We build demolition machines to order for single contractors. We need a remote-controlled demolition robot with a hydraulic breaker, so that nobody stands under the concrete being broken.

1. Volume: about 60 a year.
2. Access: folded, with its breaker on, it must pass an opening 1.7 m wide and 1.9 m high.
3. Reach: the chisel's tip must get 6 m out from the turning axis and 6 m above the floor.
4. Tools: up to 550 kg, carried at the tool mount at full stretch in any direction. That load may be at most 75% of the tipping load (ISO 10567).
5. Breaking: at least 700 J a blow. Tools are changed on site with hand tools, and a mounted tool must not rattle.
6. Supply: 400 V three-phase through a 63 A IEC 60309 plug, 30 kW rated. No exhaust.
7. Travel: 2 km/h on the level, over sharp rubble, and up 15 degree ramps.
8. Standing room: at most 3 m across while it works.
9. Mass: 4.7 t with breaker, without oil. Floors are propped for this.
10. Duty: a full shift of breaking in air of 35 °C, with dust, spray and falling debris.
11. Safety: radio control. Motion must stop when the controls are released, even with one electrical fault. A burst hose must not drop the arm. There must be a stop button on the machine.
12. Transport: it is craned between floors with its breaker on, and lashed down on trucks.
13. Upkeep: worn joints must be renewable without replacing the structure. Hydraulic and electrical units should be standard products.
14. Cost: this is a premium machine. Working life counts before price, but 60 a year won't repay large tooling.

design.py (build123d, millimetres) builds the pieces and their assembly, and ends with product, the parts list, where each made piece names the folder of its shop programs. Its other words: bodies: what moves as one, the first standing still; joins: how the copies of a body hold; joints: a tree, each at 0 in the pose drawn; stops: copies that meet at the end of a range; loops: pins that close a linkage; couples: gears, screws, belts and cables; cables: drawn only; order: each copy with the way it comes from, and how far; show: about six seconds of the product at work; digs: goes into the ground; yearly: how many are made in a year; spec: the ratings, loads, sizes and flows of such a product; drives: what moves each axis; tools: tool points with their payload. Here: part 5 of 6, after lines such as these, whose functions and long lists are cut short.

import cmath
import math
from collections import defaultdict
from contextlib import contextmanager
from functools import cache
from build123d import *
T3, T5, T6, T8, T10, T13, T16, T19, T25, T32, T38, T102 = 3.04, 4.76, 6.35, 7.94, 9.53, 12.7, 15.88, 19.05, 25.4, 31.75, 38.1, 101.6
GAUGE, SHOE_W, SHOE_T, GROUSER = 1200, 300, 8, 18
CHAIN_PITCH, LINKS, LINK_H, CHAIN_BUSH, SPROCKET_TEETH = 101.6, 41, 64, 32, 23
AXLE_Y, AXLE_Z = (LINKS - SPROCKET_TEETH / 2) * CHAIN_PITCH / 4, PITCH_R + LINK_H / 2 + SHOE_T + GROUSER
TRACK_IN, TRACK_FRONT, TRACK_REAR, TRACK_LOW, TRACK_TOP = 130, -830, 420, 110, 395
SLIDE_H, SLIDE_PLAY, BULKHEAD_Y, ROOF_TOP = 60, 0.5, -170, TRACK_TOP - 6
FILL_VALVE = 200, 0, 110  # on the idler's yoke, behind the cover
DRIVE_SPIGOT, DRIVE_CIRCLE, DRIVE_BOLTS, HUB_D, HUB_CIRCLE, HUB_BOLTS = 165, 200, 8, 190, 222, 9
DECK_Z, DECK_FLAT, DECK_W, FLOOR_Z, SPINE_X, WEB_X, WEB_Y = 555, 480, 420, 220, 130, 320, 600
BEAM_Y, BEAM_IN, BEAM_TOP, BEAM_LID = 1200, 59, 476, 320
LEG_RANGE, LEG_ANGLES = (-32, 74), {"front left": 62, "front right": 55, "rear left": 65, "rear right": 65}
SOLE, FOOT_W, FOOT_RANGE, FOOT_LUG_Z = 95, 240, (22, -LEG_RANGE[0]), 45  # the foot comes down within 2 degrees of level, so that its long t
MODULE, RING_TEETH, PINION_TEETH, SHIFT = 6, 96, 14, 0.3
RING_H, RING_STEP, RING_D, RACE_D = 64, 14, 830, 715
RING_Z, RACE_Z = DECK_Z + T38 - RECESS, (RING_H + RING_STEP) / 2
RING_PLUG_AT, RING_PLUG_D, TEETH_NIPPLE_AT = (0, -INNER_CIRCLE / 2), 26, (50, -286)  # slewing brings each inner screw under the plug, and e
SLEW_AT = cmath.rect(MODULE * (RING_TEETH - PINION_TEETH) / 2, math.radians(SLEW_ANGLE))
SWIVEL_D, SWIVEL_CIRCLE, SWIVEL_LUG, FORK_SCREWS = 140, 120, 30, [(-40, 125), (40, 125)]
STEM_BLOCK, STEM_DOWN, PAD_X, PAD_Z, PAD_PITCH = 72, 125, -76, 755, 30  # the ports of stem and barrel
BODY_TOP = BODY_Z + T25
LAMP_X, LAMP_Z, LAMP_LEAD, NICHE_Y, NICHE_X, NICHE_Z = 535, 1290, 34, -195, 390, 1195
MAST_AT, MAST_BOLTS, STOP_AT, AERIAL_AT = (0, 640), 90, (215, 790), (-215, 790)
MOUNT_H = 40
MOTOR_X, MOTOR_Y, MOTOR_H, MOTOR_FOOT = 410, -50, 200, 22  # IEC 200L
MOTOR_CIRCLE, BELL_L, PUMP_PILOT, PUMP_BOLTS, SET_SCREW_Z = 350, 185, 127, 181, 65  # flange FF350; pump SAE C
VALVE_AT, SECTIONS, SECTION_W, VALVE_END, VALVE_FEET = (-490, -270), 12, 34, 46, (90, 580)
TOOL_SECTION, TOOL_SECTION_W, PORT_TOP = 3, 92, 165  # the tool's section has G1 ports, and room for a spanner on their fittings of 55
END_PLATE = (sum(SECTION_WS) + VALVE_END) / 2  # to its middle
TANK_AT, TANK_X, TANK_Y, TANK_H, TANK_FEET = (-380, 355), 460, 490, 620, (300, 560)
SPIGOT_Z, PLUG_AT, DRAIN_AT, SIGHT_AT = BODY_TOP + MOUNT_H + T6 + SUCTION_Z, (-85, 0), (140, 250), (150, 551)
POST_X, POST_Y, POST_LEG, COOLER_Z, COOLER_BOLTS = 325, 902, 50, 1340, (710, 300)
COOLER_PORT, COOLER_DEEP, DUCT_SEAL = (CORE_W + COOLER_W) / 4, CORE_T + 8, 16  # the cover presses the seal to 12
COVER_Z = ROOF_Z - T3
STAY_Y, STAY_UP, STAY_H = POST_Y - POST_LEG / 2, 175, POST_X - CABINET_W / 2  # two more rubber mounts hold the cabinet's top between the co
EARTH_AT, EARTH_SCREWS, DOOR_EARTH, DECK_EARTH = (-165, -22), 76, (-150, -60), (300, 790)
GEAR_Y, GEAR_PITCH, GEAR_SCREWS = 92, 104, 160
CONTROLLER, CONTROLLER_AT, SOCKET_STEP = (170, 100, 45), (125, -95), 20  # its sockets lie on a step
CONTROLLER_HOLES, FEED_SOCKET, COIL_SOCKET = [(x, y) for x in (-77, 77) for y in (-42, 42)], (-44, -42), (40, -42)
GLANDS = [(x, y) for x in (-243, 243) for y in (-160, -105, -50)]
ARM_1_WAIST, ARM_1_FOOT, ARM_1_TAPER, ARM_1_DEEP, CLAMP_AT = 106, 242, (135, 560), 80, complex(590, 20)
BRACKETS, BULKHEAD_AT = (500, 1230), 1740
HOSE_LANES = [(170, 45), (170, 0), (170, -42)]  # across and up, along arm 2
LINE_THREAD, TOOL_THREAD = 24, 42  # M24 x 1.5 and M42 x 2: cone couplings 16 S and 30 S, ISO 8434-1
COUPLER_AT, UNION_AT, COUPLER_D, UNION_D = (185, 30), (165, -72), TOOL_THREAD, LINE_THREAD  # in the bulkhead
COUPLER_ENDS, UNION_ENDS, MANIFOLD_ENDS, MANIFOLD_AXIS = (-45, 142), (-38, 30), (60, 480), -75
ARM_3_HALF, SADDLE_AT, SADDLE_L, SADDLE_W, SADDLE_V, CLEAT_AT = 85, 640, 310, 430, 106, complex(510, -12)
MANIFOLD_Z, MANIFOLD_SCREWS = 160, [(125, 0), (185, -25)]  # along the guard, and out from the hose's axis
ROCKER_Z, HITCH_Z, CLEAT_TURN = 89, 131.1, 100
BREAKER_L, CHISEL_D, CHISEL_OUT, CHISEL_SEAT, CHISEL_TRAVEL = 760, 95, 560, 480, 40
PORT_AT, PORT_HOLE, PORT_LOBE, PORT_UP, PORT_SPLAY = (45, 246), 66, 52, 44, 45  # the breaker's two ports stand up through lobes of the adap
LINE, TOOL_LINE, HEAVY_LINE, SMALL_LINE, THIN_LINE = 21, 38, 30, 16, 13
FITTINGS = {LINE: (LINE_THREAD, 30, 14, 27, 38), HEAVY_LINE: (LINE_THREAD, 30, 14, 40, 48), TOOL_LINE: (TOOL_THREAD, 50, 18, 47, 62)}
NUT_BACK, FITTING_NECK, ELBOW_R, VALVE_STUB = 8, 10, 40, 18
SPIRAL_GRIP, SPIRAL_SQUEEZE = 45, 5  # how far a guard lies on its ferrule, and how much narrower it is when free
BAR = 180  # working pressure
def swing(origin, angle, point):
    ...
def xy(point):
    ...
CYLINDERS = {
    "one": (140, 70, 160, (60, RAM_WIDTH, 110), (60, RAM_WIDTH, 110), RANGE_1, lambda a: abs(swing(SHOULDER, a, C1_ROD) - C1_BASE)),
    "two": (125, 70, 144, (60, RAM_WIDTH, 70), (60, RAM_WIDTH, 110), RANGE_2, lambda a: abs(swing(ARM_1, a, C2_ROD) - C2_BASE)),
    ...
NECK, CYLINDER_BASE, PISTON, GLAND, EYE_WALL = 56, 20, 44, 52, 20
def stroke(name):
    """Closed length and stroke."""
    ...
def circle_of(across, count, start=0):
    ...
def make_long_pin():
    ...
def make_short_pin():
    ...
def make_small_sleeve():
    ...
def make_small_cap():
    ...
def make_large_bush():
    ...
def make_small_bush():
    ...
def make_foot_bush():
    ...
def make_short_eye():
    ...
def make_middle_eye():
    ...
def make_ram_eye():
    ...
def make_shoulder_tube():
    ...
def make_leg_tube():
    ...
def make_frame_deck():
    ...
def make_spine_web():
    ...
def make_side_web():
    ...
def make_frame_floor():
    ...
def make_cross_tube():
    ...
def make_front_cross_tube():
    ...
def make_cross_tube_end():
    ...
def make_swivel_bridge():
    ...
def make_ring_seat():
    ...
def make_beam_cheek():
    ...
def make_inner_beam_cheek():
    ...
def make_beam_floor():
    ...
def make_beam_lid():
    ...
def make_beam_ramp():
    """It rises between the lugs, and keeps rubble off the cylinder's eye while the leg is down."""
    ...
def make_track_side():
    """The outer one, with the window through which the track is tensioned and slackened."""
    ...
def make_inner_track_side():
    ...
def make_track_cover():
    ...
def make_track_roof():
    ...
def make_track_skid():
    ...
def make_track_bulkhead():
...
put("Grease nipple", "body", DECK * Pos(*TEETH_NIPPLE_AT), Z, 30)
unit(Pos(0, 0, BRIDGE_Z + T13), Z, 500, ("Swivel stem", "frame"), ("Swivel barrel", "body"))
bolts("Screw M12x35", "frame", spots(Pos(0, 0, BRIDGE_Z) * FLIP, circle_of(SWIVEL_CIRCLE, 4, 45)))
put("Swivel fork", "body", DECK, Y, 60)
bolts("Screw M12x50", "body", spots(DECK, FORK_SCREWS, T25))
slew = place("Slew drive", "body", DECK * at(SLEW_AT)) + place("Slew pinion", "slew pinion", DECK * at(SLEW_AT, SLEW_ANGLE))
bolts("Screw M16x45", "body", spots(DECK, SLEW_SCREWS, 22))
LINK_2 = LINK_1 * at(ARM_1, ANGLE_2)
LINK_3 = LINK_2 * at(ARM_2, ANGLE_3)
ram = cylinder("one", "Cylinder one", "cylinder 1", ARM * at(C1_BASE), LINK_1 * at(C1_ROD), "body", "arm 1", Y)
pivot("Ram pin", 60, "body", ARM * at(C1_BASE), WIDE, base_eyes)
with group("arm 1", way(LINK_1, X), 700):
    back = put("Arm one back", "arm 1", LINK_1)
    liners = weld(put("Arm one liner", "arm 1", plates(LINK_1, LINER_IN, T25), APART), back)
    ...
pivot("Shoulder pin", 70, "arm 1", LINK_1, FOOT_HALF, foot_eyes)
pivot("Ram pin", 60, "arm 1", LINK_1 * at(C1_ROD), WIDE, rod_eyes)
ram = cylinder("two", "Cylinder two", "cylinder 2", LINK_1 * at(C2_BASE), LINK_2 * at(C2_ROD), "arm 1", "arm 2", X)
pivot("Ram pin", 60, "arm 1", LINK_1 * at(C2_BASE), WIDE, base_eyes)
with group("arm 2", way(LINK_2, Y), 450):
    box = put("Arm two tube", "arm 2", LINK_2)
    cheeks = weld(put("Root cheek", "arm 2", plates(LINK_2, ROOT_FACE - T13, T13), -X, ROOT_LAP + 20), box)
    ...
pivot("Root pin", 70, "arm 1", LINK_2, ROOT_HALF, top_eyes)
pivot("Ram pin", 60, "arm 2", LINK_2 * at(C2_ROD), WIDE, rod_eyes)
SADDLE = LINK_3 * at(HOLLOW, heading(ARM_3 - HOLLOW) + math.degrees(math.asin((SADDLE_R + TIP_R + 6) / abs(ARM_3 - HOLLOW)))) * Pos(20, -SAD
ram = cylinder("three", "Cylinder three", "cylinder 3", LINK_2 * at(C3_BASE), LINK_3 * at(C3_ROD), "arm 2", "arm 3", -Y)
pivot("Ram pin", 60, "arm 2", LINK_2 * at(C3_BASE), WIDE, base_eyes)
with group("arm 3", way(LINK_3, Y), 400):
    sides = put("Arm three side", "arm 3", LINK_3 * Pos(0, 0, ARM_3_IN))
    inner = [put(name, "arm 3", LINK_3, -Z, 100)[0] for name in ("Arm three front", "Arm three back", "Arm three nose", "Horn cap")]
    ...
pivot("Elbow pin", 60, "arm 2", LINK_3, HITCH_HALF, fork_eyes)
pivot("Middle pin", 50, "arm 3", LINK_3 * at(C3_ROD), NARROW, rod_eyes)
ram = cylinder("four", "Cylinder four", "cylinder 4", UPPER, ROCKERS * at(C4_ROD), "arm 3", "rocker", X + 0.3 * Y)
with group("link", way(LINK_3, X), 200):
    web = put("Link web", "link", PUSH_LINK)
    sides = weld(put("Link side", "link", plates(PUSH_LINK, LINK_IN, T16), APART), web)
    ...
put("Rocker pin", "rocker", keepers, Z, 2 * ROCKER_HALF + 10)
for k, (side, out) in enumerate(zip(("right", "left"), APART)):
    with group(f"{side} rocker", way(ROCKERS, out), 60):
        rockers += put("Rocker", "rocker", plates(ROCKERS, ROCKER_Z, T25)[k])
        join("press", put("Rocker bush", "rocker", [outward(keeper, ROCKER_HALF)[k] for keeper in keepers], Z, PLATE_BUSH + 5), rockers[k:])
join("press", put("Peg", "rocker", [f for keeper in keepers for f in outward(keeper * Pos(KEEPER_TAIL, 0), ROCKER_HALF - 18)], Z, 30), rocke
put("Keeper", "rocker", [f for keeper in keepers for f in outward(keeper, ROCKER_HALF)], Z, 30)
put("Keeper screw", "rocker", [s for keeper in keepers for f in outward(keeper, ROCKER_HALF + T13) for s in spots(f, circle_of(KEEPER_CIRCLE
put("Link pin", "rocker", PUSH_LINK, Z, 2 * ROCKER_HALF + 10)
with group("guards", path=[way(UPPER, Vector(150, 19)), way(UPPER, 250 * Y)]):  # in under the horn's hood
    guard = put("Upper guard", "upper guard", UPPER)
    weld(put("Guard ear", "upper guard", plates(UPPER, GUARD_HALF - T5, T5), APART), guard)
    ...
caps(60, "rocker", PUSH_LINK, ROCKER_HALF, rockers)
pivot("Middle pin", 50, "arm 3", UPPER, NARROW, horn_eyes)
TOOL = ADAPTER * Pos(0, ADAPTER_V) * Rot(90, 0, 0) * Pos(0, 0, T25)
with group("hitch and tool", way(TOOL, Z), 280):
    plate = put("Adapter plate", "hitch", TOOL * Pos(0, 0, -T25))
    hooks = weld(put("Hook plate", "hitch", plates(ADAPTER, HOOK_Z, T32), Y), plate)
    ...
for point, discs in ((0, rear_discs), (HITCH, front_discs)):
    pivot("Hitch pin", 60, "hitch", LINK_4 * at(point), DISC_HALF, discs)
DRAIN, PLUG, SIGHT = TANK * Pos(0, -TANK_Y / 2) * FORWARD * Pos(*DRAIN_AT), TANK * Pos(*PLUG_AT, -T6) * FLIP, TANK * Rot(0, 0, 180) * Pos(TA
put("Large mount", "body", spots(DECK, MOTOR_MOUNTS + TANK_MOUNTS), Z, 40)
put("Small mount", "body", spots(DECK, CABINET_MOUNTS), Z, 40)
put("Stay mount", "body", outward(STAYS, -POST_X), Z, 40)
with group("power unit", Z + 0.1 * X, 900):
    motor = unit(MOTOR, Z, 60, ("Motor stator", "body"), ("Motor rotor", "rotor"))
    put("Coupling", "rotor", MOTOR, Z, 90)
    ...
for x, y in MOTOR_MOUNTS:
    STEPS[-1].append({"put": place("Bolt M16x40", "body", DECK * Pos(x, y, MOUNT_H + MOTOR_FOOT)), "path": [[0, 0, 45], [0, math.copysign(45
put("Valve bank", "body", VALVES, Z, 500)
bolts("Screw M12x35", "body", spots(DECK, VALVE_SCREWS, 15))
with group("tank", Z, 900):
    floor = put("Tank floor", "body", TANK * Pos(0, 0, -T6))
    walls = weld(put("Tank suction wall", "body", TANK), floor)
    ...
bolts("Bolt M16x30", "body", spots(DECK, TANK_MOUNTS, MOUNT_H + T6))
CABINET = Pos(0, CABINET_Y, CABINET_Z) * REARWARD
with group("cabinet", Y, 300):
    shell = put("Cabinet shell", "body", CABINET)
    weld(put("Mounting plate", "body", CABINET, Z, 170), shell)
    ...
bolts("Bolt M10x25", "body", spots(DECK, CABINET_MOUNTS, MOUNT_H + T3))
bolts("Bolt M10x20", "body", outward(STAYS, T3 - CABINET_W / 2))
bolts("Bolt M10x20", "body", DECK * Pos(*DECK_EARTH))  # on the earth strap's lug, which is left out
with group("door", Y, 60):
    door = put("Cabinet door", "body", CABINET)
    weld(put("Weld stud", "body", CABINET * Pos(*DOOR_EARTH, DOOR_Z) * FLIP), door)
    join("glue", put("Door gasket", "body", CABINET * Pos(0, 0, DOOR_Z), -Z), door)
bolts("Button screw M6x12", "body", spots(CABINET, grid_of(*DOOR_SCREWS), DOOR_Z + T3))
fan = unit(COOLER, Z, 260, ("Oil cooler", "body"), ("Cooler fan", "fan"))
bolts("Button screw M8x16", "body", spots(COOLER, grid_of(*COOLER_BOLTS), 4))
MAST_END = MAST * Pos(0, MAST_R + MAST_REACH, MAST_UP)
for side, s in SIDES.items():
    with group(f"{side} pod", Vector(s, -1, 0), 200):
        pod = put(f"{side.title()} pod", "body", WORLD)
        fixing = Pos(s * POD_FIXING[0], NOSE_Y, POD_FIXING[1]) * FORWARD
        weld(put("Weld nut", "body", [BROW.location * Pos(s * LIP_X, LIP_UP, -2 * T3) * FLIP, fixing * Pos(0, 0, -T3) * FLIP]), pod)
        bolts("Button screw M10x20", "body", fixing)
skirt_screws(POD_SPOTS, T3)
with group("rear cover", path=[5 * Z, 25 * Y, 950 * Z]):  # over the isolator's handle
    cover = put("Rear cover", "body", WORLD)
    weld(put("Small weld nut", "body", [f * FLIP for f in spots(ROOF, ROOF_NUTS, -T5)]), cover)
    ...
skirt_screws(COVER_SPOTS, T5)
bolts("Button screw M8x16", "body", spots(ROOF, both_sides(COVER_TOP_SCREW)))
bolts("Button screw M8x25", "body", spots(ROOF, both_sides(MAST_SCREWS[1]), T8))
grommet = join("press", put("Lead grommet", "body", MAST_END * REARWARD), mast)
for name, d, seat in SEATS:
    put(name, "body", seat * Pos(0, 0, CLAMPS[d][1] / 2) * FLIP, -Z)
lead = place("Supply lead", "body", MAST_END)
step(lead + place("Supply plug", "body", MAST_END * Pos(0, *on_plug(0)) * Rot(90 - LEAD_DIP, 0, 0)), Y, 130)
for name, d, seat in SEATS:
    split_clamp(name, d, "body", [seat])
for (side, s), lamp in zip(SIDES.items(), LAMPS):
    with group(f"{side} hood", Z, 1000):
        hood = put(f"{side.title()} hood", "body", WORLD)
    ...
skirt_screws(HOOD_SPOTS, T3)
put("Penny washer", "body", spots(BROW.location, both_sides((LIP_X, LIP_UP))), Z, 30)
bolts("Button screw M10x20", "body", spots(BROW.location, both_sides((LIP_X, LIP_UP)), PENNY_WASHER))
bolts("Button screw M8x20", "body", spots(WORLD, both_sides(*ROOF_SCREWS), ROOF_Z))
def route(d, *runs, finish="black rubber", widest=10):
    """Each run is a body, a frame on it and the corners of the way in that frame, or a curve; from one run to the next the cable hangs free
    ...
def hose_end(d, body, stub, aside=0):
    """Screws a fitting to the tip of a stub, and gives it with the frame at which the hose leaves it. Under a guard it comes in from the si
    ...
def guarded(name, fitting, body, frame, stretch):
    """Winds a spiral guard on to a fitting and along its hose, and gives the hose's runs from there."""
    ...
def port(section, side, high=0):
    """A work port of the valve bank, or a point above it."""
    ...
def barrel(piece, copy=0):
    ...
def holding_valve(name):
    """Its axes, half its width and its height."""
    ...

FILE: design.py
# Under the hoods, in the frame and on cylinder 3 the hoses' end fittings are not drawn
for side, s in SIDES.items():
    lanes = [-s * (ARM_1_WAIST + T13 + x) for x, _ in CLAMP_HOLES]
    (x, v), (across, tool_v), (_, four_v), (_, three_v) = xy(CLAMP_AT), *HOSE_LANES
    coupler, union = (LINK_2 * Pos(BULKHEAD_AT + T8 / 2, up, -s * out) * Rot(0, 90, 0) for out, up in (COUPLER_AT, UNION_AT))
    manifold = SADDLE * Pos(0, s * MANIFOLD_Z, MANIFOLD_AXIS) * Rot(0, 90, 0)
    loop_way, drop_way, bow_way = (left if s > 0 else left.mirror(plane) for left, plane in ((LOOP_WAY, Plane.XY), (DROP_WAY, Plane.XZ), (BOW_WAY, Plane.XZ)))

    def both_ends(frame, ends, *sizes):
        return [hose_end(d, body, frame * Pos(0, 0, end) * turn) for (d, body), end, turn in zip(sizes, ends, (FLIP, WORLD))]

    (_, to_union), (on_union, _) = both_ends(union, UNION_ENDS, (LINE, "arm 2"), (HEAVY_LINE, "arm 2"))
    (_, to_coupler), (_, from_coupler) = both_ends(coupler, COUPLER_ENDS, *[(TOOL_LINE, "arm 2")] * 2)
    on_manifold, _ = hose_end(TOOL_LINE, "arm 3", manifold * Pos(0, 0, MANIFOLD_ENDS[0]) * FLIP, 600)
    _, from_manifold = hose_end(TOOL_LINE, "arm 3", manifold * Pos(0, 0, MANIFOLD_ENDS[1]))

    def from_valve(section):
        """To a slack loop beside the foot of arm 1: straight over on the right, behind the arm on the left."""
        (px, py, pz), lane = port(section, s > 0), s * (316 - 24 * section)
        y, z = -290 + 24 * section, 900 - 21 * section
        over = [(px, py, 1010), (-330, y, 1010), (-150, y, z), (lane, y, z)] if s > 0 else [(px, py, 1030), (lane - 60, py + 40, 1030), (lane, -480, z - 10)]
        return "body", WORLD, (px, py, pz), *over, (lane, -670, z - 25), (lane, -655, z + 70)

    def over_shoulder(lane, reach):
        """On the right the loop starts higher, to pass over the tank with arm 1 right back."""
        bow = [(940, reach), (1080, reach - 10)] if s > 0 else [(940, 30), (1020, 0.7 * reach), (1110, 0.9 * reach)]
        return "arm 1", LINK_1, *((*corner, lanes[lane]) for corner in [(x - 70, v), (x + 110, v), *bow])

    # cylinder 2: into both sides of its valve
    _, end = hose_end(LINE, "cylinder 2 barrel", barrel("Cylinder two") * valve_stubs("two")[s < 0])
    route(LINE, from_valve(2), ("arm 1", LINK_1, (x - 70, v, lanes[0]), (x + 90, v, lanes[0]), (850, 0, -s * 215), (815, -90, -s * 250)), ("cylinder 2 barrel", end, (0, 0, 10), (0, 0, 0)))
    # cylinder 3: over the barrel into the side of its valve, and into the top
    seat, half, high = holding_valve("three")
    route(LINE, from_valve(1), over_shoulder(1, 140), ("arm 2", LINK_2, (90, 110, -s * 178), (380, three_v, -s * across), (1290, three_v, -s * across), (1370, -90, -s * 190)),
          ("cylinder 3 barrel", seat, *([(0, 115, -35), (0, 68, high / 2), (0, half, high / 2)] if s > 0 else [(0, 0, high + 12), (0, 0, high)])))
    # cylinder 4: to the bulkhead, and from there in a loop of 1380 to the cleat; with arm 3 stretched that is 1120 away, and the hose turns up into it at a radius of 250
    route(LINE, from_valve(0), over_shoulder(3, 170), ("arm 2", LINK_2, (60, 135, -s * 225), (400, four_v, -s * across), (1350, four_v, -s * across)), ("arm 2", to_union, (0, 0, 30), (0, 0, 0)))
    back, ahead = (swing(CLEAT_AT, CLEAT_TURN, k) for k in (-30, 180))
    _, end = hose_end(HEAVY_LINE, "cylinder 4 barrel", barrel("Cylinder four") * valve_stubs("four")[s < 0])
    route(HEAVY_LINE, *guarded(f"{side.title()} loop spiral", on_union, "arm 2", LINK_2, loop_way),
          ("arm 3", LINK_3, *((*xy(point), -s * (ARM_3_HALF + T16 + CLAMPS[HEAVY_LINE][1] / 2)) for point in (back, ahead)), (585, 186, -s * 84)), ("cylinder 4 barrel", end, (0, 0, 10), (0, 0, 0)))
    # the tool: both lines come from its section of the valve bank, so that it can be driven either way and its oil goes back through the cooler
    px, py, pz = port(TOOL_SECTION, s > 0)
    if s > 0:
        start = (px, py, 1095), (-330, -300, 1095), (-185, -178, 1005), (-90, -165, 858), (290, -175, 840), (308, -460, 812), (308, -790, 785), (305, -690, 1025)
    else:
        start = (px, py, 1145), (-288, py + 10, 1145), (-288, py + 20, 735), (-308, -520, 735), (-308, -810, 740), (-305, -700, 1025)
    route(TOOL_LINE, ("body", WORLD, (px, py, pz), *start), over_shoulder(2, 225), ("arm 2", LINK_2, (80, 195, -s * 200), (370, tool_v, -s * across), (1400, tool_v, -s * across)), ("arm 2", to_coupler, (0, 0, 45), (0, 0, 0)))
    route(TOOL_LINE, *guarded(f"{side.title()} arm spiral", on_manifold, "arm 3", SADDLE, drop_way),
          ("arm 2", LINK_2, (2350, tool_v + 85, -s * 218), (2290, tool_v + 105, -s * 218), (2140, tool_v + 45, -s * 208)), ("arm 2", from_coupler, (0, 0, 20), (0, 0, 0)))
    # to the breaker: 810 long between the fittings, in bows outside the hooks; their ends are 620 apart at most
    elbow = put("Tool line elbow", "hitch", TOOL * BREAKER_PORTS[s < 0], Z, FITTINGS[TOOL_LINE][2] + 4)
    route(TOOL_LINE, *guarded(f"{side.title()} tool spiral", elbow, "hitch", TOOL, bow_way), ("arm 3", from_manifold, (0, 0, 10), (0, 0, 0)))
    # cylinder 1 and the slew motor
    px, py, pz = port(4, s > 0)
    route(LINE, ("body", WORLD, (px, py, pz), (px, py, 1160 - 12 * s), (-330, -20 - 14 * s, 1160 - 12 * s), (-110, 60 - 14 * s, 1230), (14 * s - 10, 200, 1215)), ("cylinder 1 barrel", barrel("Cylinder one"), (330, 100, -18 * s), (270, 96, -18 * s)))
    px, py, pz = port(5, s > 0)
    y = SLEW_AT.imag - 20 * s
    z, turn, last = (965, -360, -360) if s > 0 else (945, -425, -400)
    route(SMALL_LINE, ("body", WORLD, (px, py, pz), (px, py, z), (turn, py + SECTION_W / 2, z), (last, y, 965), (SLEW_AT.real - 80, y, 965)), widest=4)

# Through the swivel: a pair of lines for each track and each leg
for k in range(2 * len([*SIDES, *CORNERS])):
    (px, py, pz), top, row = port(6 + k // 2, k % 2), 1135 - 15 * k, 3 - k // 3
    y, z, past = (k % 3 - 1) * PAD_PITCH, PAD_Z + row * PAD_PITCH, [] if k % 2 else [(-420, py - SECTION_W / 2, top)]
    route(SMALL_LINE, ("body", WORLD, (px, py, pz), (px, py, top), *past, (-355 + 20 * row, y + 16, top), (-320 + 15 * row, y + 16, z), (-190, y + 10, z), (-120, y, z), (PAD_X, y, z)), widest=3.2)
FACE = STEM_BLOCK / 2
for side, s in SIDES.items():
    for p in (-1, 1):
        route(SMALL_LINE, ("frame", WORLD, (s * FACE, 15 * p, 392), (s * (240 - 12 * p), 15 * p, 392), (s * (240 - 12 * p), 560, 392), (s * (240 - 12 * p), AXLE_Y - 20 * p, AXLE_Z), (s * (GAUGE / 2 - 255), AXLE_Y - 20 * p, AXLE_Z)))
    route(THIN_LINE, ("frame", WORLD, (s * FACE, 0, 422), (s * 204, 0, 422), (s * 204, 560, 422), (s * 204, AXLE_Y, AXLE_Z - 26), (s * (GAUGE / 2 - 255), AXLE_Y, AXLE_Z - 26)))  # case drain
for k, (corner, plane) in enumerate(CORNERS.items()):
    s, end = SIDES[corner.split()[1]], 1 if "rear" in corner else -1
    for p in (0, 1):
        x, y, z, low, n = s * (15 + 26 * p), end * (BEAM_Y + 20 - 40 * p), 390, FLOOR_Z + T10 + 10, p if corner in FACING_OUT else 1 - p  # along the beam's floor, under the leg's tongue
        route(SMALL_LINE, ("frame", WORLD, (s * 15, end * FACE, z + 32 * p), (s * 15, end * 150, z + 32 * p), (x, end * 300, z + 32 * p), (x, end * 600, z), (x, end * 1000, low + 14), (x, y, low + 4), (s * 290, y, low), (s * 345, y, z), (s * 410, y, z + 12)),
              (f"{corner} cylinder barrel", barrel("Leg cylinder", k), (110 + 10 * n, -60 - 12 * n, 36 - 18 * n), (152 + 22 * n, -54 - 12 * n, 42 - 6 * n), (188 + 28 * n, -28, 68)), widest=3.8)

# Suction and pressure; all return oil goes from the valve bank through the cooler to the filter
AXIS_Z, INLET_Y, RETURN_Y = BODY_TOP + MOUNT_H + MOTOR_H, VALVE_AT[1] - END_PLATE, VALVE_AT[1] + END_PLATE
route(50, ("body", WORLD, (TANK_AT[0] + TANK_X / 2 + 38, TANK_AT[1], SPIGOT_Z), (180, TANK_AT[1], SPIGOT_Z), (180, MOTOR_Y - BELL_L - 130, AXIS_Z - 183), (MOTOR_X - 70, MOTOR_Y - BELL_L - 130, AXIS_Z - 183)), widest=3.1)
route(32, ("body", WORLD, (MOTOR_X + 75, -457, AXIS_Z), (612, -457, AXIS_Z), (612, -310, 745), (330, -260, 745), (170, -230, 830), (-200, -250, 815), (-290, INLET_Y, 820), (VALVE_AT[0] + 60, INLET_Y, 820)))
route(TOOL_LINE, ("body", WORLD, (VALVE_AT[0], RETURN_Y, BODY_TOP + PORT_TOP), (VALVE_AT[0], RETURN_Y, 1270), (-112, 10, 1270), (-112, 660, 1270), (-COOLER_PORT, 790, 1220), (-COOLER_PORT, POST_Y, 1220)))
route(TOOL_LINE, ("body", WORLD, (-COOLER_PORT, POST_Y, 1460), (-COOLER_PORT, 770, 1460), (-440, 660, 1409), (-440, 543, 1409)))

# The load signal to the pump's regulator, and the case drains of pump, slew motor and swivel
route(THIN_LINE, ("body", WORLD, (395, -345, 1050), (395, -280, 1050), (240, -350, 1010), (215, -335, 787), (-190, -285, 787), (-275, INLET_Y, 780), (VALVE_AT[0] + 60, INLET_Y, 780)))
dx, dy, dz = (DRAIN * Pos(0, 0, 30)).position
route(LINE, ("body", WORLD, (MOTOR_X - 70, -310, 965), (235, -310, 965), (150, -215, 922), (-126, -215, 845), (-126, -105, 845), (-135, dy, dz), (dx + 20, dy, dz)), widest=3.2)
route(THIN_LINE, ("body", WORLD, (dx, SLEW_AT.imag + 52, dz), (dx, dy - 20, dz)))
z = PAD_Z + 4 * PAD_PITCH
route(SMALL_LINE, ("body", WORLD, (PAD_X, PAD_PITCH, z), (-135, PAD_PITCH, z), (dx, dy, z), (dx, dy, dz - 20)))

# Supply rails
#   400 V three-phase, 63 A: plug, 4 x 16 mm2 lead, fused isolator, contactor, soft starter, 4 x 16 mm2 cable, 30 kW motor (55 A).
#   Earth: from the lead to the earth bar on the cabinet, and from there to the motor, the power supply, the door and the deck, past the rubber mounts.
#   24 V, 40 A (36.6 A at most): the power supply, fed from the isolator. It feeds the fan, the receiver, and through the receiver's safety relay the contactor's coil and both valve controllers.
# Loads and inputs
#   24 valve coils (0.7 A each, one of each pair at a time): twelve outputs on each valve controller, by two 14-core harnesses. The controllers take their orders from the receiver by CANopen.
#   The coils have power only while the receiver's MOVE output is live, on a core of its own to each valve controller's enable input, and the controller's program keeps its watchdog pulsed.
#   Travel and slew brakes are let off by oil pressure. The cylinders are held by their load-holding valves. There are no encoders.
#   Fan (25 A, with its own driver): a fused output of the power supply, and a speed signal from the receiver. Two lamps (1.1 A each): the receiver's relay outputs.
#   Level and temperature switch: a receiver input. Aerial: coaxial lead to the receiver.
#   The motor's thermistors go to the soft starter, which the receiver starts.
#   Each control cable is drawn as one line to one terminal, with all its cores and its plug
#   Stop button: two NC contacts in the safety relay's loop; it drops the contactor and takes the 24 V from the valve controllers.


def terminal(name, pole, end, out=0):
    """A terminal in the cabinet's axes, or a point before it."""
    wide, high, deep, poles = SWITCH_GEAR[name]
    return GEAR_XS[list(SWITCH_GEAR).index(name)] + (pole + 0.5) * wide / poles - wide / 2, GEAR_Y + end * (high / 2 - 11), out or deep * 0.6 - 6


def link(d, one, other, out, finish="black plastic", aside=0):
    """A wire from terminal to terminal, in an arch."""
    (x, y, z), (u, v, w) = one, other
    middle = [((x + u) / 2, (y + v) / 2 + aside, out)] if aside else []
    route(d, ("body", CABINET, (x, y, z), (x, y, out), *middle, (u, v, out), (u, v, w)), finish=finish, widest=4)


def gland(k, dx=0, dy=0):
    """Just inside a gland, in the cabinet's axes."""
    return GLANDS[k][0] + dx, GLANDS[k][1] + dy, 8


def into(k, *corners, dx=0, dy=0):
    """The way across the body, and in through a gland."""
    x, y, z = gland(k, dx, dy)
    return "body", WORLD, *corners, *(tuple((CABINET * Pos(x, y, out)).position) for out in (-142, -50, z))


def socket(board, x, y):
    return (1 - 2 * board) * CONTROLLER_AT[0] + x, CONTROLLER_AT[1] + y, SOCKET_STEP


route(LEAD_D, ("body", MAST_END, (0, -50, 0), (0, -MAST_REACH, 0)), into(2, (*MAST_AT, COVER_Z + MAST_START + MAST_RISE), (*MAST_AT, 1370), (243, 728, 1130)))
route(24, into(1, (MOTOR_X, 270, 1180), (MOTOR_X, 700, 1180), (290, 728, 1000)))
for pole, colour in enumerate(("brown plastic", "black plastic", "grey plastic")):
    link(7, gland(2, 8 * pole - 8), terminal("Isolator", pole, -1), 95 + 8 * pole, colour)
    link(7, terminal("Isolator", pole, 1), terminal("Contactor", pole, 1), 126 + 8 * pole, colour)
    link(7, terminal("Contactor", pole, -1), terminal("Soft starter", pole, -1), 126 + 8 * pole, colour, -25)
    link(7, terminal("Soft starter", pole, 1), gland(1, 8 * pole - 8), 135 + 8 * pole, colour)
    link(4, terminal("Isolator", pole, 1), terminal("Power supply", pole, 1), 138 + 5 * pole, colour, 40)
EARTH, WAYS = "#9db52c plastic", [(EARTH_AT[0] + x, EARTH_AT[1], 10) for x in range(-24, 25, 12)]
for k, (other, out) in enumerate(((gland(2, 0, 8), 45), (gland(1, 0, -8), 60), (gland(0, 0, 7), 75), (terminal("Power supply", 0, -1), 100))):
    link(7, WAYS[k], other, out, EARTH)
route(5, ("body", CABINET, WAYS[4], (*WAYS[4][:2], 60), (-60, -60, 90), (*DOOR_EARTH, 120), (*DOOR_EARTH, DOOR_Z - 12)), finish=EARTH)
route(7, into(0, (*DECK_EARTH, BODY_TOP + 6.4), (*DECK_EARTH, 740), (DECK_EARTH[0], 726, 777), dy=7), finish=EARTH)
link(5, terminal("Power supply", 4, 1), terminal("Receiver", 0, 1), 110, "red plastic")
link(5, terminal("Power supply", 3, 1), terminal("Receiver", 4, 1), 135, "blue plastic")
link(5, terminal("Receiver", 0, -1), terminal("Contactor", 3, -1), 148, "blue plastic", -40)
link(5, terminal("Receiver", 5, 1), terminal("Soft starter", 3, 1), 148, "blue plastic", 25)
route(7, into(0, (MOTOR_X - 50, 270, 1180), (MOTOR_X - 50, 680, 1180), (300, 720, 930), dx=-6, dy=-4))
link(7, gland(0, -6, -4), terminal("Soft starter", 3, -1), 110)
for board in (0, 1):
    link(7, terminal("Receiver", 1 + board, -1), socket(board, *FEED_SOCKET), 75 + 12 * board, "grey plastic")
    link(11, socket(board, *COIL_SOCKET), gland(3, 12 * board - 6), 70 + 15 * board)
    route(11, into(3, (VALVE_AT[0] + 14 * board + 8, RETURN_Y + VALVE_END / 2, 716), (VALVE_AT[0] + 14 * board + 8, 45, 716), (-400 + 14 * board, 140, 712), (-400 + 14 * board, 690, 712), dx=12 * board - 6))
AUXILIARY = [  # gland, place in it, the receiver's terminal, and the way from the unit
    (5, (-6, 5), (1, 1), (*STOP_AT, COVER_Z - 47), (*STOP_AT, COVER_Z - 80), (STOP_AT[0], 745, COVER_Z - 80), (-235, 750, COVER_Z - 80), (-235, 690, 1300), (-235, 690, 1150), (-237, 728, 1000)),
    (5, (6, 5), (2, 1), (*AERIAL_AT, COVER_Z - 12), (*AERIAL_AT, 1200), (-218, 742, 1000)),
    (4, (-5, 0), (3, -1), (-260, 515, 1414), (-260, 515, 1450), (-260, 640, 1450), (-290, 700, 1300), (-275, 728, 930)),
    (4, (5, 0), (4, -1), (-LAMP_X, NICHE_Y - 47, LAMP_Z - LAMP_LEAD), (-LAMP_X, -120, LAMP_Z - LAMP_LEAD), (-625, 60, 1100), (-625, 590, 1100), (-560, 660, 1100), (-300, 728, 930)),
    (0, (6, -4), (5, -1), (LAMP_X, NICHE_Y - 47, LAMP_Z - LAMP_LEAD), (LAMP_X, 560, LAMP_Z - LAMP_LEAD), (330, 728, 930)),
]
for k, (dx, dy), (pole, end), *corners in AUXILIARY:
    route(7, into(k, *corners, dx=dx, dy=dy))
    link(7, gland(k, dx, dy), terminal("Receiver", pole, end), 95 + 6 * pole)
route(11, into(5, (0, POST_Y - 115, COOLER_Z), (0, 715, COOLER_Z), (-170, 700, 1050), (-243, 705, 900), dy=-6))  # the fan: two cores of 4 mm2, and its speed signal
for dx, d, other, out, colour in ((-4, 5, terminal("Power supply", 3, -1), 132, "blue plastic"), (4, 5, terminal("Power supply", 4, -1), 140, "red plastic"), (0, 3, terminal("Receiver", 3, 1), 113, "black plastic")):
    link(d, gland(5, dx, -6), other, out, colour)

# ---------------------------------------------------------------- the product

S355, S235, CRMO, C45 = "structural steel S355", "mild steel S235", "alloy steel 42CrMo4", "steel C45"
YELLOW, GREY, BROWN, DARK, BLACK = "#f4c60e paint", "#8d949a paint", "#6d5140 paint", "#3b3633 paint", "#161616 paint"
PITCHES = {3: 0.5, 8: 1.25, 10: 1.5, 12: 1.75, 16: 2, 20: 2.5, 24: 3}


def made(material, finish, names, folder=None):
    return {name: {"folder": folder or name.lower().replace(" ", "_"), "material": material, "finish": finish} for name in names.split(", ")}


def bought(what, material, finish, kg, *threads):
    return {"bought": what, "material": material, "finish": finish, "grams": round(1000 * kg, 2), "threads": [thread for some in threads for thread in some]}


def threads(d, points, start, end, male=False, pitch=None):
    return [{"male": male, "d": d, "pitch": pitch or PITCHES[d], "from": [x, y, start], "to": [x, y, end]} for x, y in points]


def nipple_thread(across, angle, z=0):
    return [{"male": False, "d": 10, "pitch": 1, "from": [*xy(swing(0, angle, across / 2)), z], "to": [*xy(swing(0, angle, across / 2 - 12)), z]}]


def ram_pieces(kind, piece, barrel_kg, rod_kg, finish=GREY):
    bore, stem, *_ = CYLINDERS[kind]
    what = f"hydraulic cylinder {bore}/{stem} x {stroke(kind)[1]}, 250 bar, with bushed eyes and load-holding valve"
    base, tip = (nipple_thread(pin + 2 * EYE_WALL, angle) for pin, _, angle in CYLINDERS[kind][3:5])
    stubs = [{"male": True, "d": LINE_THREAD, "pitch": 1.5, "from": listed(stub.position), "to": listed((stub * Pos(0, 0, -VALVE_STUB)).position)} for stub in valve_stubs(kind)]
    return {f"{piece} barrel": bought(what, "steel", finish, barrel_kg, base, stubs), f"{piece} rod": bought(what, "steel", "chrome", rod_kg, tip)}


def mount(across, d, kg, high=MOUNT_H):
    return bought(f"rubber mount {across} x {high:g}, M{d} male and female", "rubber", "black rubber", kg, threads(d, [(0, 0)], 0, -1.3 * d, True), threads(d, [(0, 0)], high, 12))


def swaged(what, d, kg):
    thread, pitch = FITTINGS[d][0], 2 if d == TOOL_LINE else 1.5
    return bought(f"swaged hose fitting {what}, with swivel nut M{thread}x{pitch}, ISO 12151-2", "steel", "zinc steel", kg, threads(thread, CENTRE, -FITTINGS[d][2], 0, False, pitch))


CENTRE = [(0, 0)]
IDLER, ROLLER = "track idler 300 with yoke, recoil spring, grease tensioner and fill valve", "sealed track roller 100, for 101.6 pitch"
TRAVEL = "travel drive: piston motor, 45:1 planetary gearbox, parking brake and face seals, 3700 Nm at 180 bar, 50 L/min"
RING = f"four-point ball slewing ring {RING_D}, sealed, inner teeth module {MODULE} x {RING_TEETH}"
SLEW = f"slew drive: piston motor, planetary gearbox and spring brake, 1800 Nm, pinion module {MODULE} x {PINION_TEETH}"
SWIVEL = "hydraulic swivel joint, 12 ways and a drain, 250 bar"
MOTOR_200L = "induction motor IEC 200L B35, 400 V 30 kW, four poles, IP55, with thermistors"
PUMP_71 = "load-sensing axial piston pump 71 cm3 with torque limiter, SAE C, 100 L/min at 180 bar"
# The breaker leaves 22 of the pump's 30 kW in the oil while it strikes. 0.8 m3/s of air, 25 K warmer, carry 24 kW: 260 Pa in core and grille, or 210 of the fan's 490 W.
AIR_COOLER = "oil cooler 24 kW at 40 K over the air, 120 L/min, with cold-start bypass and brushless fan motor 24 V 600 W"
HAMMER = "hydraulic breaker 800 J, 100 L/min: percussion cylinder with moil point 95"
WORK_LAMP = "LED work lamp 100 x 100, 24 V 27 W, IP67"
WIRE_LOCK_PIN = f"wire lock pin {LOCK_PIN} x {LOCK_GRIP}, with a spring wire clip that hooks over its tip"
LEAD = "rubber lead 4 x 16 mm2 with its plug IEC 60309, 400 V 63 A, three poles and earth"
STANDARD = {"Bolt": "ISO4017", "Screw": "ISO4762", "Button screw": "ISO7380"}

PIECES = {
    **made(S355, GREY, "Frame floor, Spine web, Side web, Cross tube, Front cross tube, Cross tube end, Swivel bridge, Frame deck, Ring seat, Rocker"),
    **made(S355, GREY, "Track side, Inner track side, Track cover, Drive plate, Track bulkhead, Track web, Track tie, Track roof, Track skid"),
    **made(S355, BROWN, "Beam cheek, Inner beam cheek, Beam floor, Beam lid, Beam ramp, Leg tube, Leg half, Other leg half, Leg liner, Leg belly, Leg nose, Leg lip, Lashing ring, Foot plate, Foot lug"),
    **made(S355, BROWN, "Beam eye", "short_eye"),
    **made(S355, BROWN, "Leg eye", "middle_eye"),
    **made(S355, YELLOW, "Turret deck, Turret web, Turret rib, Shoulder tube, Shoulder wrap, Swivel fork, Short eye, Ram eye, Big eye, Fork eye"),
    **made(S355, YELLOW, "Arm one side, Other arm one side, Arm one front, Arm one back, Arm one web, Arm one liner, Arm one doubler, Arm one boss, Arm one rib, Arm one lug, Clamp bed, Clamp bar"),
    **made(S355, YELLOW, "Arm two tube, Root cheek, Root wrap, Root tube, Arm two end, Arm two cheek, Fork plate, Hose bracket"),
    **made(S355, YELLOW, "Arm three side, Arm three front, Arm three back, Arm three nose, Horn cap, Elbow tube, Short tube, Long tube, Hose cleat"),
    **made(S355, DARK, "Bulkhead plate, Coupling shield, Coupling guard, Upper guard, Guard ear, Link side, Link web"),
    **made(S355, DARK, "Short link tube", "short_tube"),
    **made(S355, DARK, "Long link tube", "long_tube"),
    **made(S355, BROWN, "Lower guard, Guard gib, Guard gusset, Guard rib, Guard crossbar, Crossbar end, Keeper"),
    **made(S355, GREY, "Hitch rear, Hitch front, Hitch bar, Knuckle plate, Lock lug, Wedge guide"),
    **made("wear steel 450 HB", GREY, "Hitch disc"),
    **made(CRMO, "blackened steel", "Wedge"),
    **made(S355, BROWN, "Hook plate, Hook cheek, Adapter plate"),
    **made(S355, BLACK, "Mast foot, Mast saddle, Cable mast, Lead tab"),
    **made(CRMO, "steel", "Shoulder pin, Root pin, Elbow pin, Hitch pin, Link pin, Rocker pin, Ram pin, Long pin, Middle pin, Short pin, Rocker bush, Knuckle bush"),
    **made(C45, "zinc steel", "Large cap, Small cap, Large sleeve, Middle sleeve, Small sleeve"),
    **made(CRMO, "zinc steel", "Knuckle pin"),
    **made(C45, DARK, "Sprocket"),
    **made("phosphor bronze", "bronze", "Large bush, Middle bush, Small bush, Foot bush"),
    **made(S235, YELLOW, "Left hood, Left hood front, Left hood tail, Right hood, Right hood front, Right hood tail, Hood strip, Rear cover, Cover rib, Cabinet door, Cooler post, Post foot, Post rail"),
    **made(S235, YELLOW, "Counterweight, Weight sole, Weight wing"),
    **made(S235, BLACK, "Left lamp niche, Right lamp niche"),
    **made(S235, GREY, "Left pod, Right pod, Tank floor, Tank wall, Tank suction wall, Tank lid, Tank hatch, Suction spigot, Cabinet shell, Mounting plate, Cabinet end, Door lug"),
    **made("foam", "black rubber", "Door gasket, Duct seal"),
    **made("rubber NBR", "black rubber", "Hatch gasket"),
    **made("PP", "black plastic", "Clamp jaw"),
    **ram_pieces("one", "Cylinder one", 49, 35),
    **ram_pieces("two", "Cylinder two", 39, 31),
    **ram_pieces("three", "Cylinder three", 34, 24, DARK),
    **ram_pieces("four", "Cylinder four", 23, 30),
    **ram_pieces("leg", "Leg cylinder", 17, 12),
    "Track": bought(f"steel track chain, {LINKS} links of {CHAIN_PITCH} with {SHOE_W} triple grouser shoes", "steel", "#4a3d36 paint", 205),
    "Idler yoke": bought(IDLER, "steel", DARK, 29, [{"male": False, "d": 24, "pitch": 3, "from": [AXLE_Y + BULKHEAD_Y, 0, 0], "to": [AXLE_Y + BULKHEAD_Y - 45, 0, 0]}],
                         threads(10, [FILL_VALVE[:2]], FILL_VALVE[2], FILL_VALVE[2] - 12, pitch=1)),
    "Idler wheel": bought(IDLER, "steel", DARK, 24),
    "Roller shaft": bought(ROLLER, "steel", DARK, 3.5, *(threads(20, CENTRE, s * TRACK_IN, s * (TRACK_IN - 40)) for s in (1, -1))),
    "Roller shell": bought(ROLLER, "steel", DARK, 6),
    "Travel motor": bought(TRAVEL, "cast iron", DARK, 28, threads(12, circle_of(DRIVE_CIRCLE, DRIVE_BOLTS), DRIVE_FACE, DRIVE_FACE + 25)),
    "Travel hub": bought(TRAVEL, "cast iron", DARK, 24, threads(12, circle_of(HUB_CIRCLE, HUB_BOLTS), -T25 / 2, -44.5)),
    "Inner ring": bought(RING, "steel", DARK, 59),
    "Outer ring": bought(RING, "steel", DARK, 70, nipple_thread(RING_D, 0, RACE_Z), nipple_thread(RING_D, 180, RACE_Z)),
    "Slew drive": bought(SLEW, "cast iron", BLACK, 38),
    "Slew pinion": bought(SLEW, "steel", "steel", 4.5),
    "Swivel stem": bought(SWIVEL, "steel", "steel", 20, threads(12, circle_of(SWIVEL_CIRCLE, 4, 45), 0, 25)),
    "Swivel barrel": bought(SWIVEL, "cast iron", BLACK, 18),
    "Motor stator": bought(MOTOR_200L, "cast iron", "#44586b paint", 175, threads(16, circle_of(MOTOR_CIRCLE, 4, 45), 0, -20)),
    "Motor rotor": bought(MOTOR_200L, "steel", "steel", 70),
    "Coupling": bought("jaw coupling size 55, keyed 55 and 31.75, with a set screw", "cast iron", "steel", 6, [{"male": False, "d": 10, "pitch": 1.5, "from": [48, 0, SET_SCREW_Z], "to": [27.5, 0, SET_SCREW_Z]}]),
    "Bell housing": bought("bell housing, flange 400 to SAE C", "aluminium", "aluminium", 7.5, threads(16, circle_of(PUMP_BOLTS, 2), BELL_L, BELL_L - 25)),
    "Pump case": bought(PUMP_71, "cast iron", BLACK, 29),
    "Pump shaft": bought(PUMP_71, "steel", "steel", 6),
    "Valve bank": bought(f"load-sensing proportional valve bank, {SECTIONS - 1} sections with G1/2 ports and one of 120 L/min with G1, relief at {BAR} bar, coils 24 V 0.7 A", "cast iron", BLACK, 68),
    "Tool manifold": bought("shut-off block with flat-face coupler, 1 inch, 250 bar", "steel", "zinc steel", 9, threads(10, MANIFOLD_HOLES, 0, -25),
                            [{"male": True, "d": TOOL_THREAD, "pitch": 2, "from": [x, 0, MANIFOLD_AXIS], "to": [x + long, 0, MANIFOLD_AXIS]} for x, long in zip(MANIFOLD_ENDS, (25, -25))]),
    "Breaker": bought(HAMMER, "steel", "#6f5d4e paint", 385, threads(TOOL_THREAD, PORTS, -PORT_UP, 20 - PORT_UP, True, 2)),
    "Chisel": bought(HAMMER, "steel", "#8a6c3e paint", 38),
    "Oil cooler": bought(AIR_COOLER, "aluminium", BLACK, 29),
    "Cooler fan": bought(AIR_COOLER, "plastic", "black plastic", 0.8),
    "Return filter": bought("tank-top return filter 10 um, 200 L/min, with its flange seal", "aluminium", "aluminium", 3),
    "Breather": bought("filler breather M24x1.5", "plastic", "black plastic", 0.2, threads(24, CENTRE, 0, -14, True, 1.5)),
    "Level switch": bought("oil level and temperature switch 24 V, M20x1.5, with its seal", "brass", "brass", 0.3, threads(20, CENTRE, 0, -12, True, 1.5)),
    "Tank socket": bought("weld socket M20x1.5", "steel", GREY, 0.08, threads(20, CENTRE, 10, -8, False, 1.5)),

    "Drain plug": bought("screw plug M20x1.5, DIN 908, with its seal", "steel", "zinc steel", 0.04, threads(20, CENTRE, 0, -14, True, 1.5)),
    "Ring plug": bought("screw plug M26x1.5, DIN 908", "steel", "zinc steel", 0.076, threads(RING_PLUG_D, CENTRE, 0, -16, True, 1.5)),
    "Sight glass": bought("oil sight glass M20x1.5, with its seal", "aluminium", "aluminium", 0.02, threads(20, CENTRE, 0, -10, True, 1.5)),
    "Bulkhead coupler": bought("flat-face coupler pair, 1 inch, 250 bar, bulkhead type M42x2", "steel", "zinc steel", 1.9, *(threads(COUPLER_D, CENTRE, root, tip, True, 2) for root, tip in zip((0, 118), COUPLER_ENDS))),
    "Coupler nut": bought("bulkhead lock nut M42x2", "steel", "zinc steel", 0.1, threads(COUPLER_D, CENTRE, 0, 11, False, 2)),
    "Bulkhead union": bought("bulkhead union 16 S, M24x1.5, ISO 8434-1", "steel", "zinc steel", 0.22, *(threads(UNION_D, CENTRE, root, tip, True, 1.5) for root, tip in zip((0, 12), UNION_ENDS))),
    "Union nut": bought("bulkhead lock nut M24x1.5", "steel", "zinc steel", 0.03, threads(UNION_D, CENTRE, 0, 8, False, 1.5)),
    "Line fitting": swaged("1/2 inch, straight", LINE, 0.17),
    "Heavy line fitting": swaged("5/8 inch, straight", HEAVY_LINE, 0.3),
    "Tool line fitting": swaged("1 inch, straight", TOOL_LINE, 0.75),
    "Tool line elbow": swaged("1 inch, 45 degrees", TOOL_LINE, 0.9),
    **{f"{side.title()} {name} spiral": bought(f"polyurethane spiral hose guard, {FITTINGS[d][3] - SPIRAL_SQUEEZE} inside, cut to {round(stretch.length + SPIRAL_GRIP, -1):.0f}", "TPE", "#4a4a4d plastic", round(0.5 * stretch.length / 1000, 2))
       for side in SIDES for name, stretch, d in (("loop", LOOP_WAY, HEAVY_LINE), ("arm", DROP_WAY, TOOL_LINE), ("tool", BOW_WAY, TOOL_LINE))},
    "Hose clamp": bought("half of a hose clamp 30, DIN 3015-1", "plastic", "dark grey plastic", 0.02),
    "Lead clamp": bought("half of a cable clamp 25, DIN 3015-1", "plastic", "black plastic", 0.015),
    "Plug clamp": bought("half of a tube clamp 76, DIN 3015-1", "plastic", "black plastic", 0.06),
    "Wedge pin": bought(WIRE_LOCK_PIN, "steel", "zinc steel", 0.057),
    "Wedge pin ring": {**bought(WIRE_LOCK_PIN, "spring steel", "zinc steel", 0.023), "flexible": True},
    "Lifting ring": bought("weld-on lifting point with a folding ring, 6.7 t, EN 1677-1", "steel", YELLOW, 1.5),
    "Penny washer": bought("penny washer M10, 40 x 3", "steel", "zinc steel", 0.028),
    "Drain block": bought("adjustable cross fitting M20x1.5 for three drain lines, with its seal", "steel", "zinc steel", 0.35, threads(20, CENTRE, 0, -14, True, 1.5)),
    "Large mount": mount(75, 16, 0.55),
    "Small mount": mount(50, 10, 0.2),
    "Stay mount": mount(50, 10, 0.22, STAY_H),
    "Isolator": bought("fused switch disconnector 400 V 63 A, three poles, lockable handle", "plastic", "light grey plastic", 0.7),
    "Contactor": bought("contactor 400 V 65 A, coil 24 V", "plastic", "dark grey plastic", 0.9),
    "Soft starter": bought("soft starter 400 V 30 kW with overload and phase monitor", "plastic", "dark grey plastic", 1.4),
    "Power supply": bought("power supply 400 V to 24 V 40 A, with fused outputs", "aluminium", "aluminium", 1.6),
    "Receiver": bought("radio receiver 24 V with safety relay, CANopen and a safety output that is live while a stick is out", "plastic", "#e07b1a plastic", 0.5),
    "Valve controller": bought("mobile valve controller 24 V, twelve PWM outputs, CANopen, with a watchdog that cuts its outputs", "aluminium", "aluminium", 0.6),
    "Gland": bought("cable gland M32, with an insert for its cables", "plastic", "black plastic", 0.04, threads(32, CENTRE, 0, -11, True, 1.5)),
    "Gland nut": bought("gland lock nut M32", "plastic", "black plastic", 0.01, threads(32, CENTRE, 0, 6, False, 1.5)),
    "Lamp": bought(WORK_LAMP, "aluminium", BLACK, 0.6, threads(10, CENTRE, 0, 22)),
    "Lamp lens": bought(WORK_LAMP, "glass", "#e4e6e2 plastic", 0.08),
    "Lamp grommet": bought("rubber grommet for an 11 hole and a 7 cable", "rubber", "black rubber", 0.001),
    "Aerial": bought("stub aerial 2.4 GHz, M12x1", "plastic", "black plastic", 0.05, threads(12, CENTRE, 0, -12, True, 1)),
    "Stop button": bought("emergency stop head 22 mm, 40 mm mushroom, twist release", "plastic", "#c8201a plastic", 0.04, threads(22, CENTRE, -T5, -13, True, 1.5)),
    "Stop contacts": bought("contact block 2 NC 24 V on its ring nut", "plastic", "black plastic", 0.03, threads(22, CENTRE, -T5, -13, False, 1.5)),
    "Supply lead": bought(LEAD, "rubber", "black rubber", 0.4),
    "Supply plug": bought(LEAD, "plastic", "#b8281e plastic", 0.7),
    "Lead grommet": bought("rubber bend protection grommet for a 40 bore and a 25 cable", "rubber", "black rubber", 0.04),
    "Weld nut": bought("weld nut M10, DIN 929", "steel", "steel", 0.01, threads(10, CENTRE, -1.15, 8)),
    "Small weld nut": bought("weld nut M8, DIN 929", "steel", "steel", 0.005, threads(8, CENTRE, -0.9, 6.5)),
    "Weld stud": bought("weld stud M6x12, ISO 13918", "steel", "steel", 0.003),
    "Aerial nut": bought("panel nut M12x1", "brass", "brass", 0.005, threads(12, CENTRE, 0, 5, False, 1)),
    "Lock washer": bought("wedge-lock washer pair for M20", "steel", "zinc steel", 0.009),
    "Earth bar": bought("earth terminal bar, five ways, 16 mm2", "brass", "brass", 0.1),
    "Grease nipple": bought("grease nipple M10x1, DIN 71412 A, straight", "zinc steel", "zinc steel", 0.0061, threads(10, CENTRE, -5.5, 0, True, 1)),
    "Ring nut": {"bought": "ISO4032 M16"},
    "Keeper screw": {"bought": "ISO10642 M10x30"},
    "Set screw": {"bought": "ISO4026 M10x20"},
    "Peg": {"bought": "ISO2338 16x30"},
    **{name: {"bought": f"{STANDARD[kind]} {size}"} for name in AT for kind, _, size in [name.rpartition(" ")] if kind in STANDARD},
}


def moves(seconds, **joints):
    return {"move": {name.replace("_", " "): value for name, value in joints.items()}, "seconds": seconds}


STANCE = -23.4  # the feet lie on the ground
SHOW = [
    moves(0.6, arm_1=5, left_track=90, right_track=90),
    {"move": {**{f"{corner} leg": STANCE - angle for corner, angle in LEG_ANGLES.items()}, **{f"{corner} foot": -STANCE - FOOT_RANGE[0] for corner in LEG_ANGLES}, "motor": 720, "fan": 1440}, "seconds": 1.0},
    moves(1.0, arm_1=-5, arm_2=45, arm_3=15, tool_tilt=30),
    moves(1.3, slew=50, arm_1=-30, arm_2=74, arm_3=62, tool_tilt=100),
    moves(1.5, slew=-35, arm_1=-44, arm_2=56, arm_3=24, tool_tilt=55),
    *(moves(0.12, chisel=blow) for blow in (-CHISEL_TRAVEL, 0) * 3),
]

if __name__ == "__main__":
    assembly = Compound(children=[
        *[spot * piece for piece in [make_frame_floor()] for spot in AT["Frame floor"]],  # Frame floor
        *[spot * piece for piece in [make_spine_web()] for spot in AT["Spine web"]],  # Spine web
        *[spot * piece for piece in [make_side_web()] for spot in AT["Side web"]],  # Side web
        *[spot * piece for piece in [make_cross_tube()] for spot in AT["Cross tube"]],  # Cross tube
        *[spot * piece for piece in [make_front_cross_tube()] for spot in AT["Front cross tube"]],  # Front cross tube
        *[spot * piece for piece in [make_cross_tube_end()] for spot in AT["Cross tube end"]],  # Cross tube end
        *[spot * piece for piece in [make_swivel_bridge()] for spot in AT["Swivel bridge"]],  # Swivel bridge
        *[spot * piece for piece in [make_inner_beam_cheek()] for spot in AT["Inner beam cheek"]],  # Inner beam cheek
        *[spot * piece for piece in [make_frame_deck()] for spot in AT["Frame deck"]],  # Frame deck
        *[spot * piece for piece in [make_ring_seat()] for spot in AT["Ring seat"]],  # Ring seat
        *[spot * piece for piece in [make_beam_floor()] for spot in AT["Beam floor"]],  # Beam floor
        *[spot * piece for piece in [make_beam_lid()] for spot in AT["Beam lid"]],  # Beam lid
        *[spot * piece for piece in [make_beam_cheek()] for spot in AT["Beam cheek"]],  # Beam cheek
        *[spot * piece for piece in [make_beam_ramp()] for spot in AT["Beam ramp"]],  # Beam ramp
        *[spot * piece for piece in [make_leg_tube()] for spot in AT["Leg tube"]],  # Leg tube
        *[spot * piece for piece in [make_short_eye()] for spot in AT["Beam eye"]],  # Beam eye
        *[spot * piece for piece in [make_track_side()] for spot in AT["Track side"]],  # Track side
        *[spot * piece for piece in [make_inner_track_side()] for spot in AT["Inner track side"]],  # Inner track side
        *[spot * piece for piece in [make_track_web()] for spot in AT["Track web"]],  # Track web
        *[spot * piece for piece in [make_drive_plate()] for spot in AT["Drive plate"]],  # Drive plate
        *[spot * piece for piece in [make_track_tie()] for spot in AT["Track tie"]],  # Track tie
        *[spot * piece for piece in [make_track_bulkhead()] for spot in AT["Track bulkhead"]],  # Track bulkhead
        *[spot * piece for piece in [make_track_roof()] for spot in AT["Track roof"]],  # Track roof
        *[spot * piece for piece in [make_track_skid()] for spot in AT["Track skid"]],  # Track skid
        *[spot * piece for piece in [make_idler_yoke()] for spot in AT["Idler yoke"]],  # Idler yoke
        *[spot * piece for piece in [make_idler_wheel()] for spot in AT["Idler wheel"]],  # Idler wheel
        *[spot * piece for piece in [hexagon_bolt(24, 50)] for spot in AT["Bolt M24x50"]],  # Bolt M24x50
        *[spot * piece for piece in [make_roller_shaft()] for spot in AT["Roller shaft"]],  # Roller shaft
        *[spot * piece for piece in [make_roller_shell()] for spot in AT["Roller shell"]],  # Roller shell
        *[spot * piece for piece in [hexagon_bolt(20, 40)] for spot in AT["Bolt M20x40"]],  # Bolt M20x40
        *[spot * piece for piece in [make_travel_motor()] for spot in AT["Travel motor"]],  # Travel motor
        *[spot * piece for piece in [make_travel_hub()] for spot in AT["Travel hub"]],  # Travel hub
        *[spot * piece for piece in [socket_screw(12, 50)] for spot in AT["Screw M12x50"]],  # Screw M12x50
        *[spot * piece for piece in [make_sprocket()] for spot in AT["Sprocket"]],  # Sprocket
        *[spot * piece for piece in [make_track()] for spot in AT["Track"]],  # Track
        *[spot * piece for piece in [make_track_cover()] for spot in AT["Track cover"]],  # Track cover
        *[spot * piece for piece in [make_small_bush()] for spot in AT["Small bush"]],  # Small bush
        *[spot * piece for piece in [make_grease_nipple()] for spot in AT["Grease nipple"]],  # Grease nipple
        *[spot * piece for piece in [make_leg_cylinder_barrel()] for spot in AT["Leg cylinder barrel"]],  # Leg cylinder barrel
        *[spot * piece for piece in [make_leg_cylinder_rod()] for spot in AT["Leg cylinder rod"]],  # Leg cylinder rod
        *[spot * piece for piece in [make_short_pin()] for spot in AT["Short pin"]],  # Short pin
        *[spot * piece for piece in [make_small_sleeve()] for spot in AT["Small sleeve"]],  # Small sleeve
        *[spot * piece for piece in [make_small_cap()] for spot in AT["Small cap"]],  # Small cap
        *[spot * piece for piece in [make_leg_half()] for spot in AT["Leg half"]],  # Leg half
        *[spot * piece for piece in [make_leg_liner()] for spot in AT["Leg liner"]],  # Leg liner
        *[spot * piece for piece in [make_leg_belly()] for spot in AT["Leg belly"]],  # Leg belly
        *[spot * piece for piece in [make_leg_nose()] for spot in AT["Leg nose"]],  # Leg nose
        *[spot * piece for piece in [make_other_leg_half()] for spot in AT["Other leg half"]],  # Other leg half
        *[spot * piece for piece in [make_middle_eye()] for spot in AT["Leg eye"]],  # Leg eye
        *[spot * piece for piece in [make_leg_lip()] for spot in AT["Leg lip"]],  # Leg lip
        *[spot * piece for piece in [make_lashing_ring()] for spot in AT["Lashing ring"]],  # Lashing ring
        *[spot * piece for piece in [make_long_pin()] for spot in AT["Long pin"]],  # Long pin
        *[spot * piece for piece in [make_foot_plate()] for spot in AT["Foot plate"]],  # Foot plate
        *[spot * piece for piece in [make_foot_lug()] for spot in AT["Foot lug"]],  # Foot lug
        *[spot * piece for piece in [make_foot_bush()] for spot in AT["Foot bush"]],  # Foot bush
        *[spot * piece for piece in [make_inner_ring()] for spot in AT["Inner ring"]],  # Inner ring
        *[spot * piece for piece in [make_outer_ring()] for spot in AT["Outer ring"]],  # Outer ring
        *[spot * piece for piece in [socket_screw(16, 80)] for spot in AT["Screw M16x80"]],  # Screw M16x80
        *[spot * piece for piece in [make_turret_deck()] for spot in AT["Turret deck"]],  # Turret deck
        *[spot * piece for piece in [make_turret_web()] for spot in AT["Turret web"]],  # Turret web
        *[spot * piece for piece in [make_turret_rib()] for spot in AT["Turret rib"]],  # Turret rib
        *[spot * piece for piece in [make_shoulder_tube()] for spot in AT["Shoulder tube"]],  # Shoulder tube
        *[spot * piece for piece in [make_shoulder_wrap()] for spot in AT["Shoulder wrap"]],  # Shoulder wrap
        *[spot * piece for piece in [make_ram_eye()] for spot in AT["Ram eye"]],  # Ram eye
        *[spot * piece for piece in [make_post_foot()] for spot in AT["Post foot"]],  # Post foot
        *[spot * piece for piece in [make_cooler_post()] for spot in AT["Cooler post"]],  # Cooler post
        *[spot * piece for piece in [make_post_rail()] for spot in AT["Post rail"]],  # Post rail
        *[spot * piece for piece in [make_small_weld_nut()] for spot in AT["Small weld nut"]],  # Small weld nut
        *[spot * piece for piece in [make_large_bush()] for spot in AT["Large bush"]],  # Large bush
        *[spot * piece for piece in [make_counterweight()] for spot in AT["Counterweight"]],  # Counterweight
        *[spot * piece for piece in [make_weight_sole()] for spot in AT["Weight sole"]],  # Weight sole
        *[spot * piece for piece in [make_weight_wing()] for spot in AT["Weight wing"]],  # Weight wing
        *[spot * piece for piece in [hexagon_bolt(16, 110)] for spot in AT["Bolt M16x110"]],  # Bolt M16x110
        *[spot * piece for piece in [make_ring_nut()] for spot in AT["Ring nut"]],  # Ring nut
        *[spot * piece for piece in [make_ring_plug()] for spot in AT["Ring plug"]],  # Ring plug
        *[spot * piece for piece in [make_swivel_stem()] for spot in AT["Swivel stem"]],  # Swivel stem
        *[spot * piece for piece in [make_swivel_barrel()] for spot in AT["Swivel barrel"]],  # Swivel barrel
        *[spot * piece for piece in [socket_screw(12, 35)] for spot in AT["Screw M12x35"]],  # Screw M12x35
        *[spot * piece for piece in [make_swivel_fork()] for spot in AT["Swivel fork"]],  # Swivel fork
        *[spot * piece for piece in [make_slew_drive()] for spot in AT["Slew drive"]],  # Slew drive
        *[spot * piece for piece in [make_slew_pinion()] for spot in AT["Slew pinion"]],  # Slew pinion
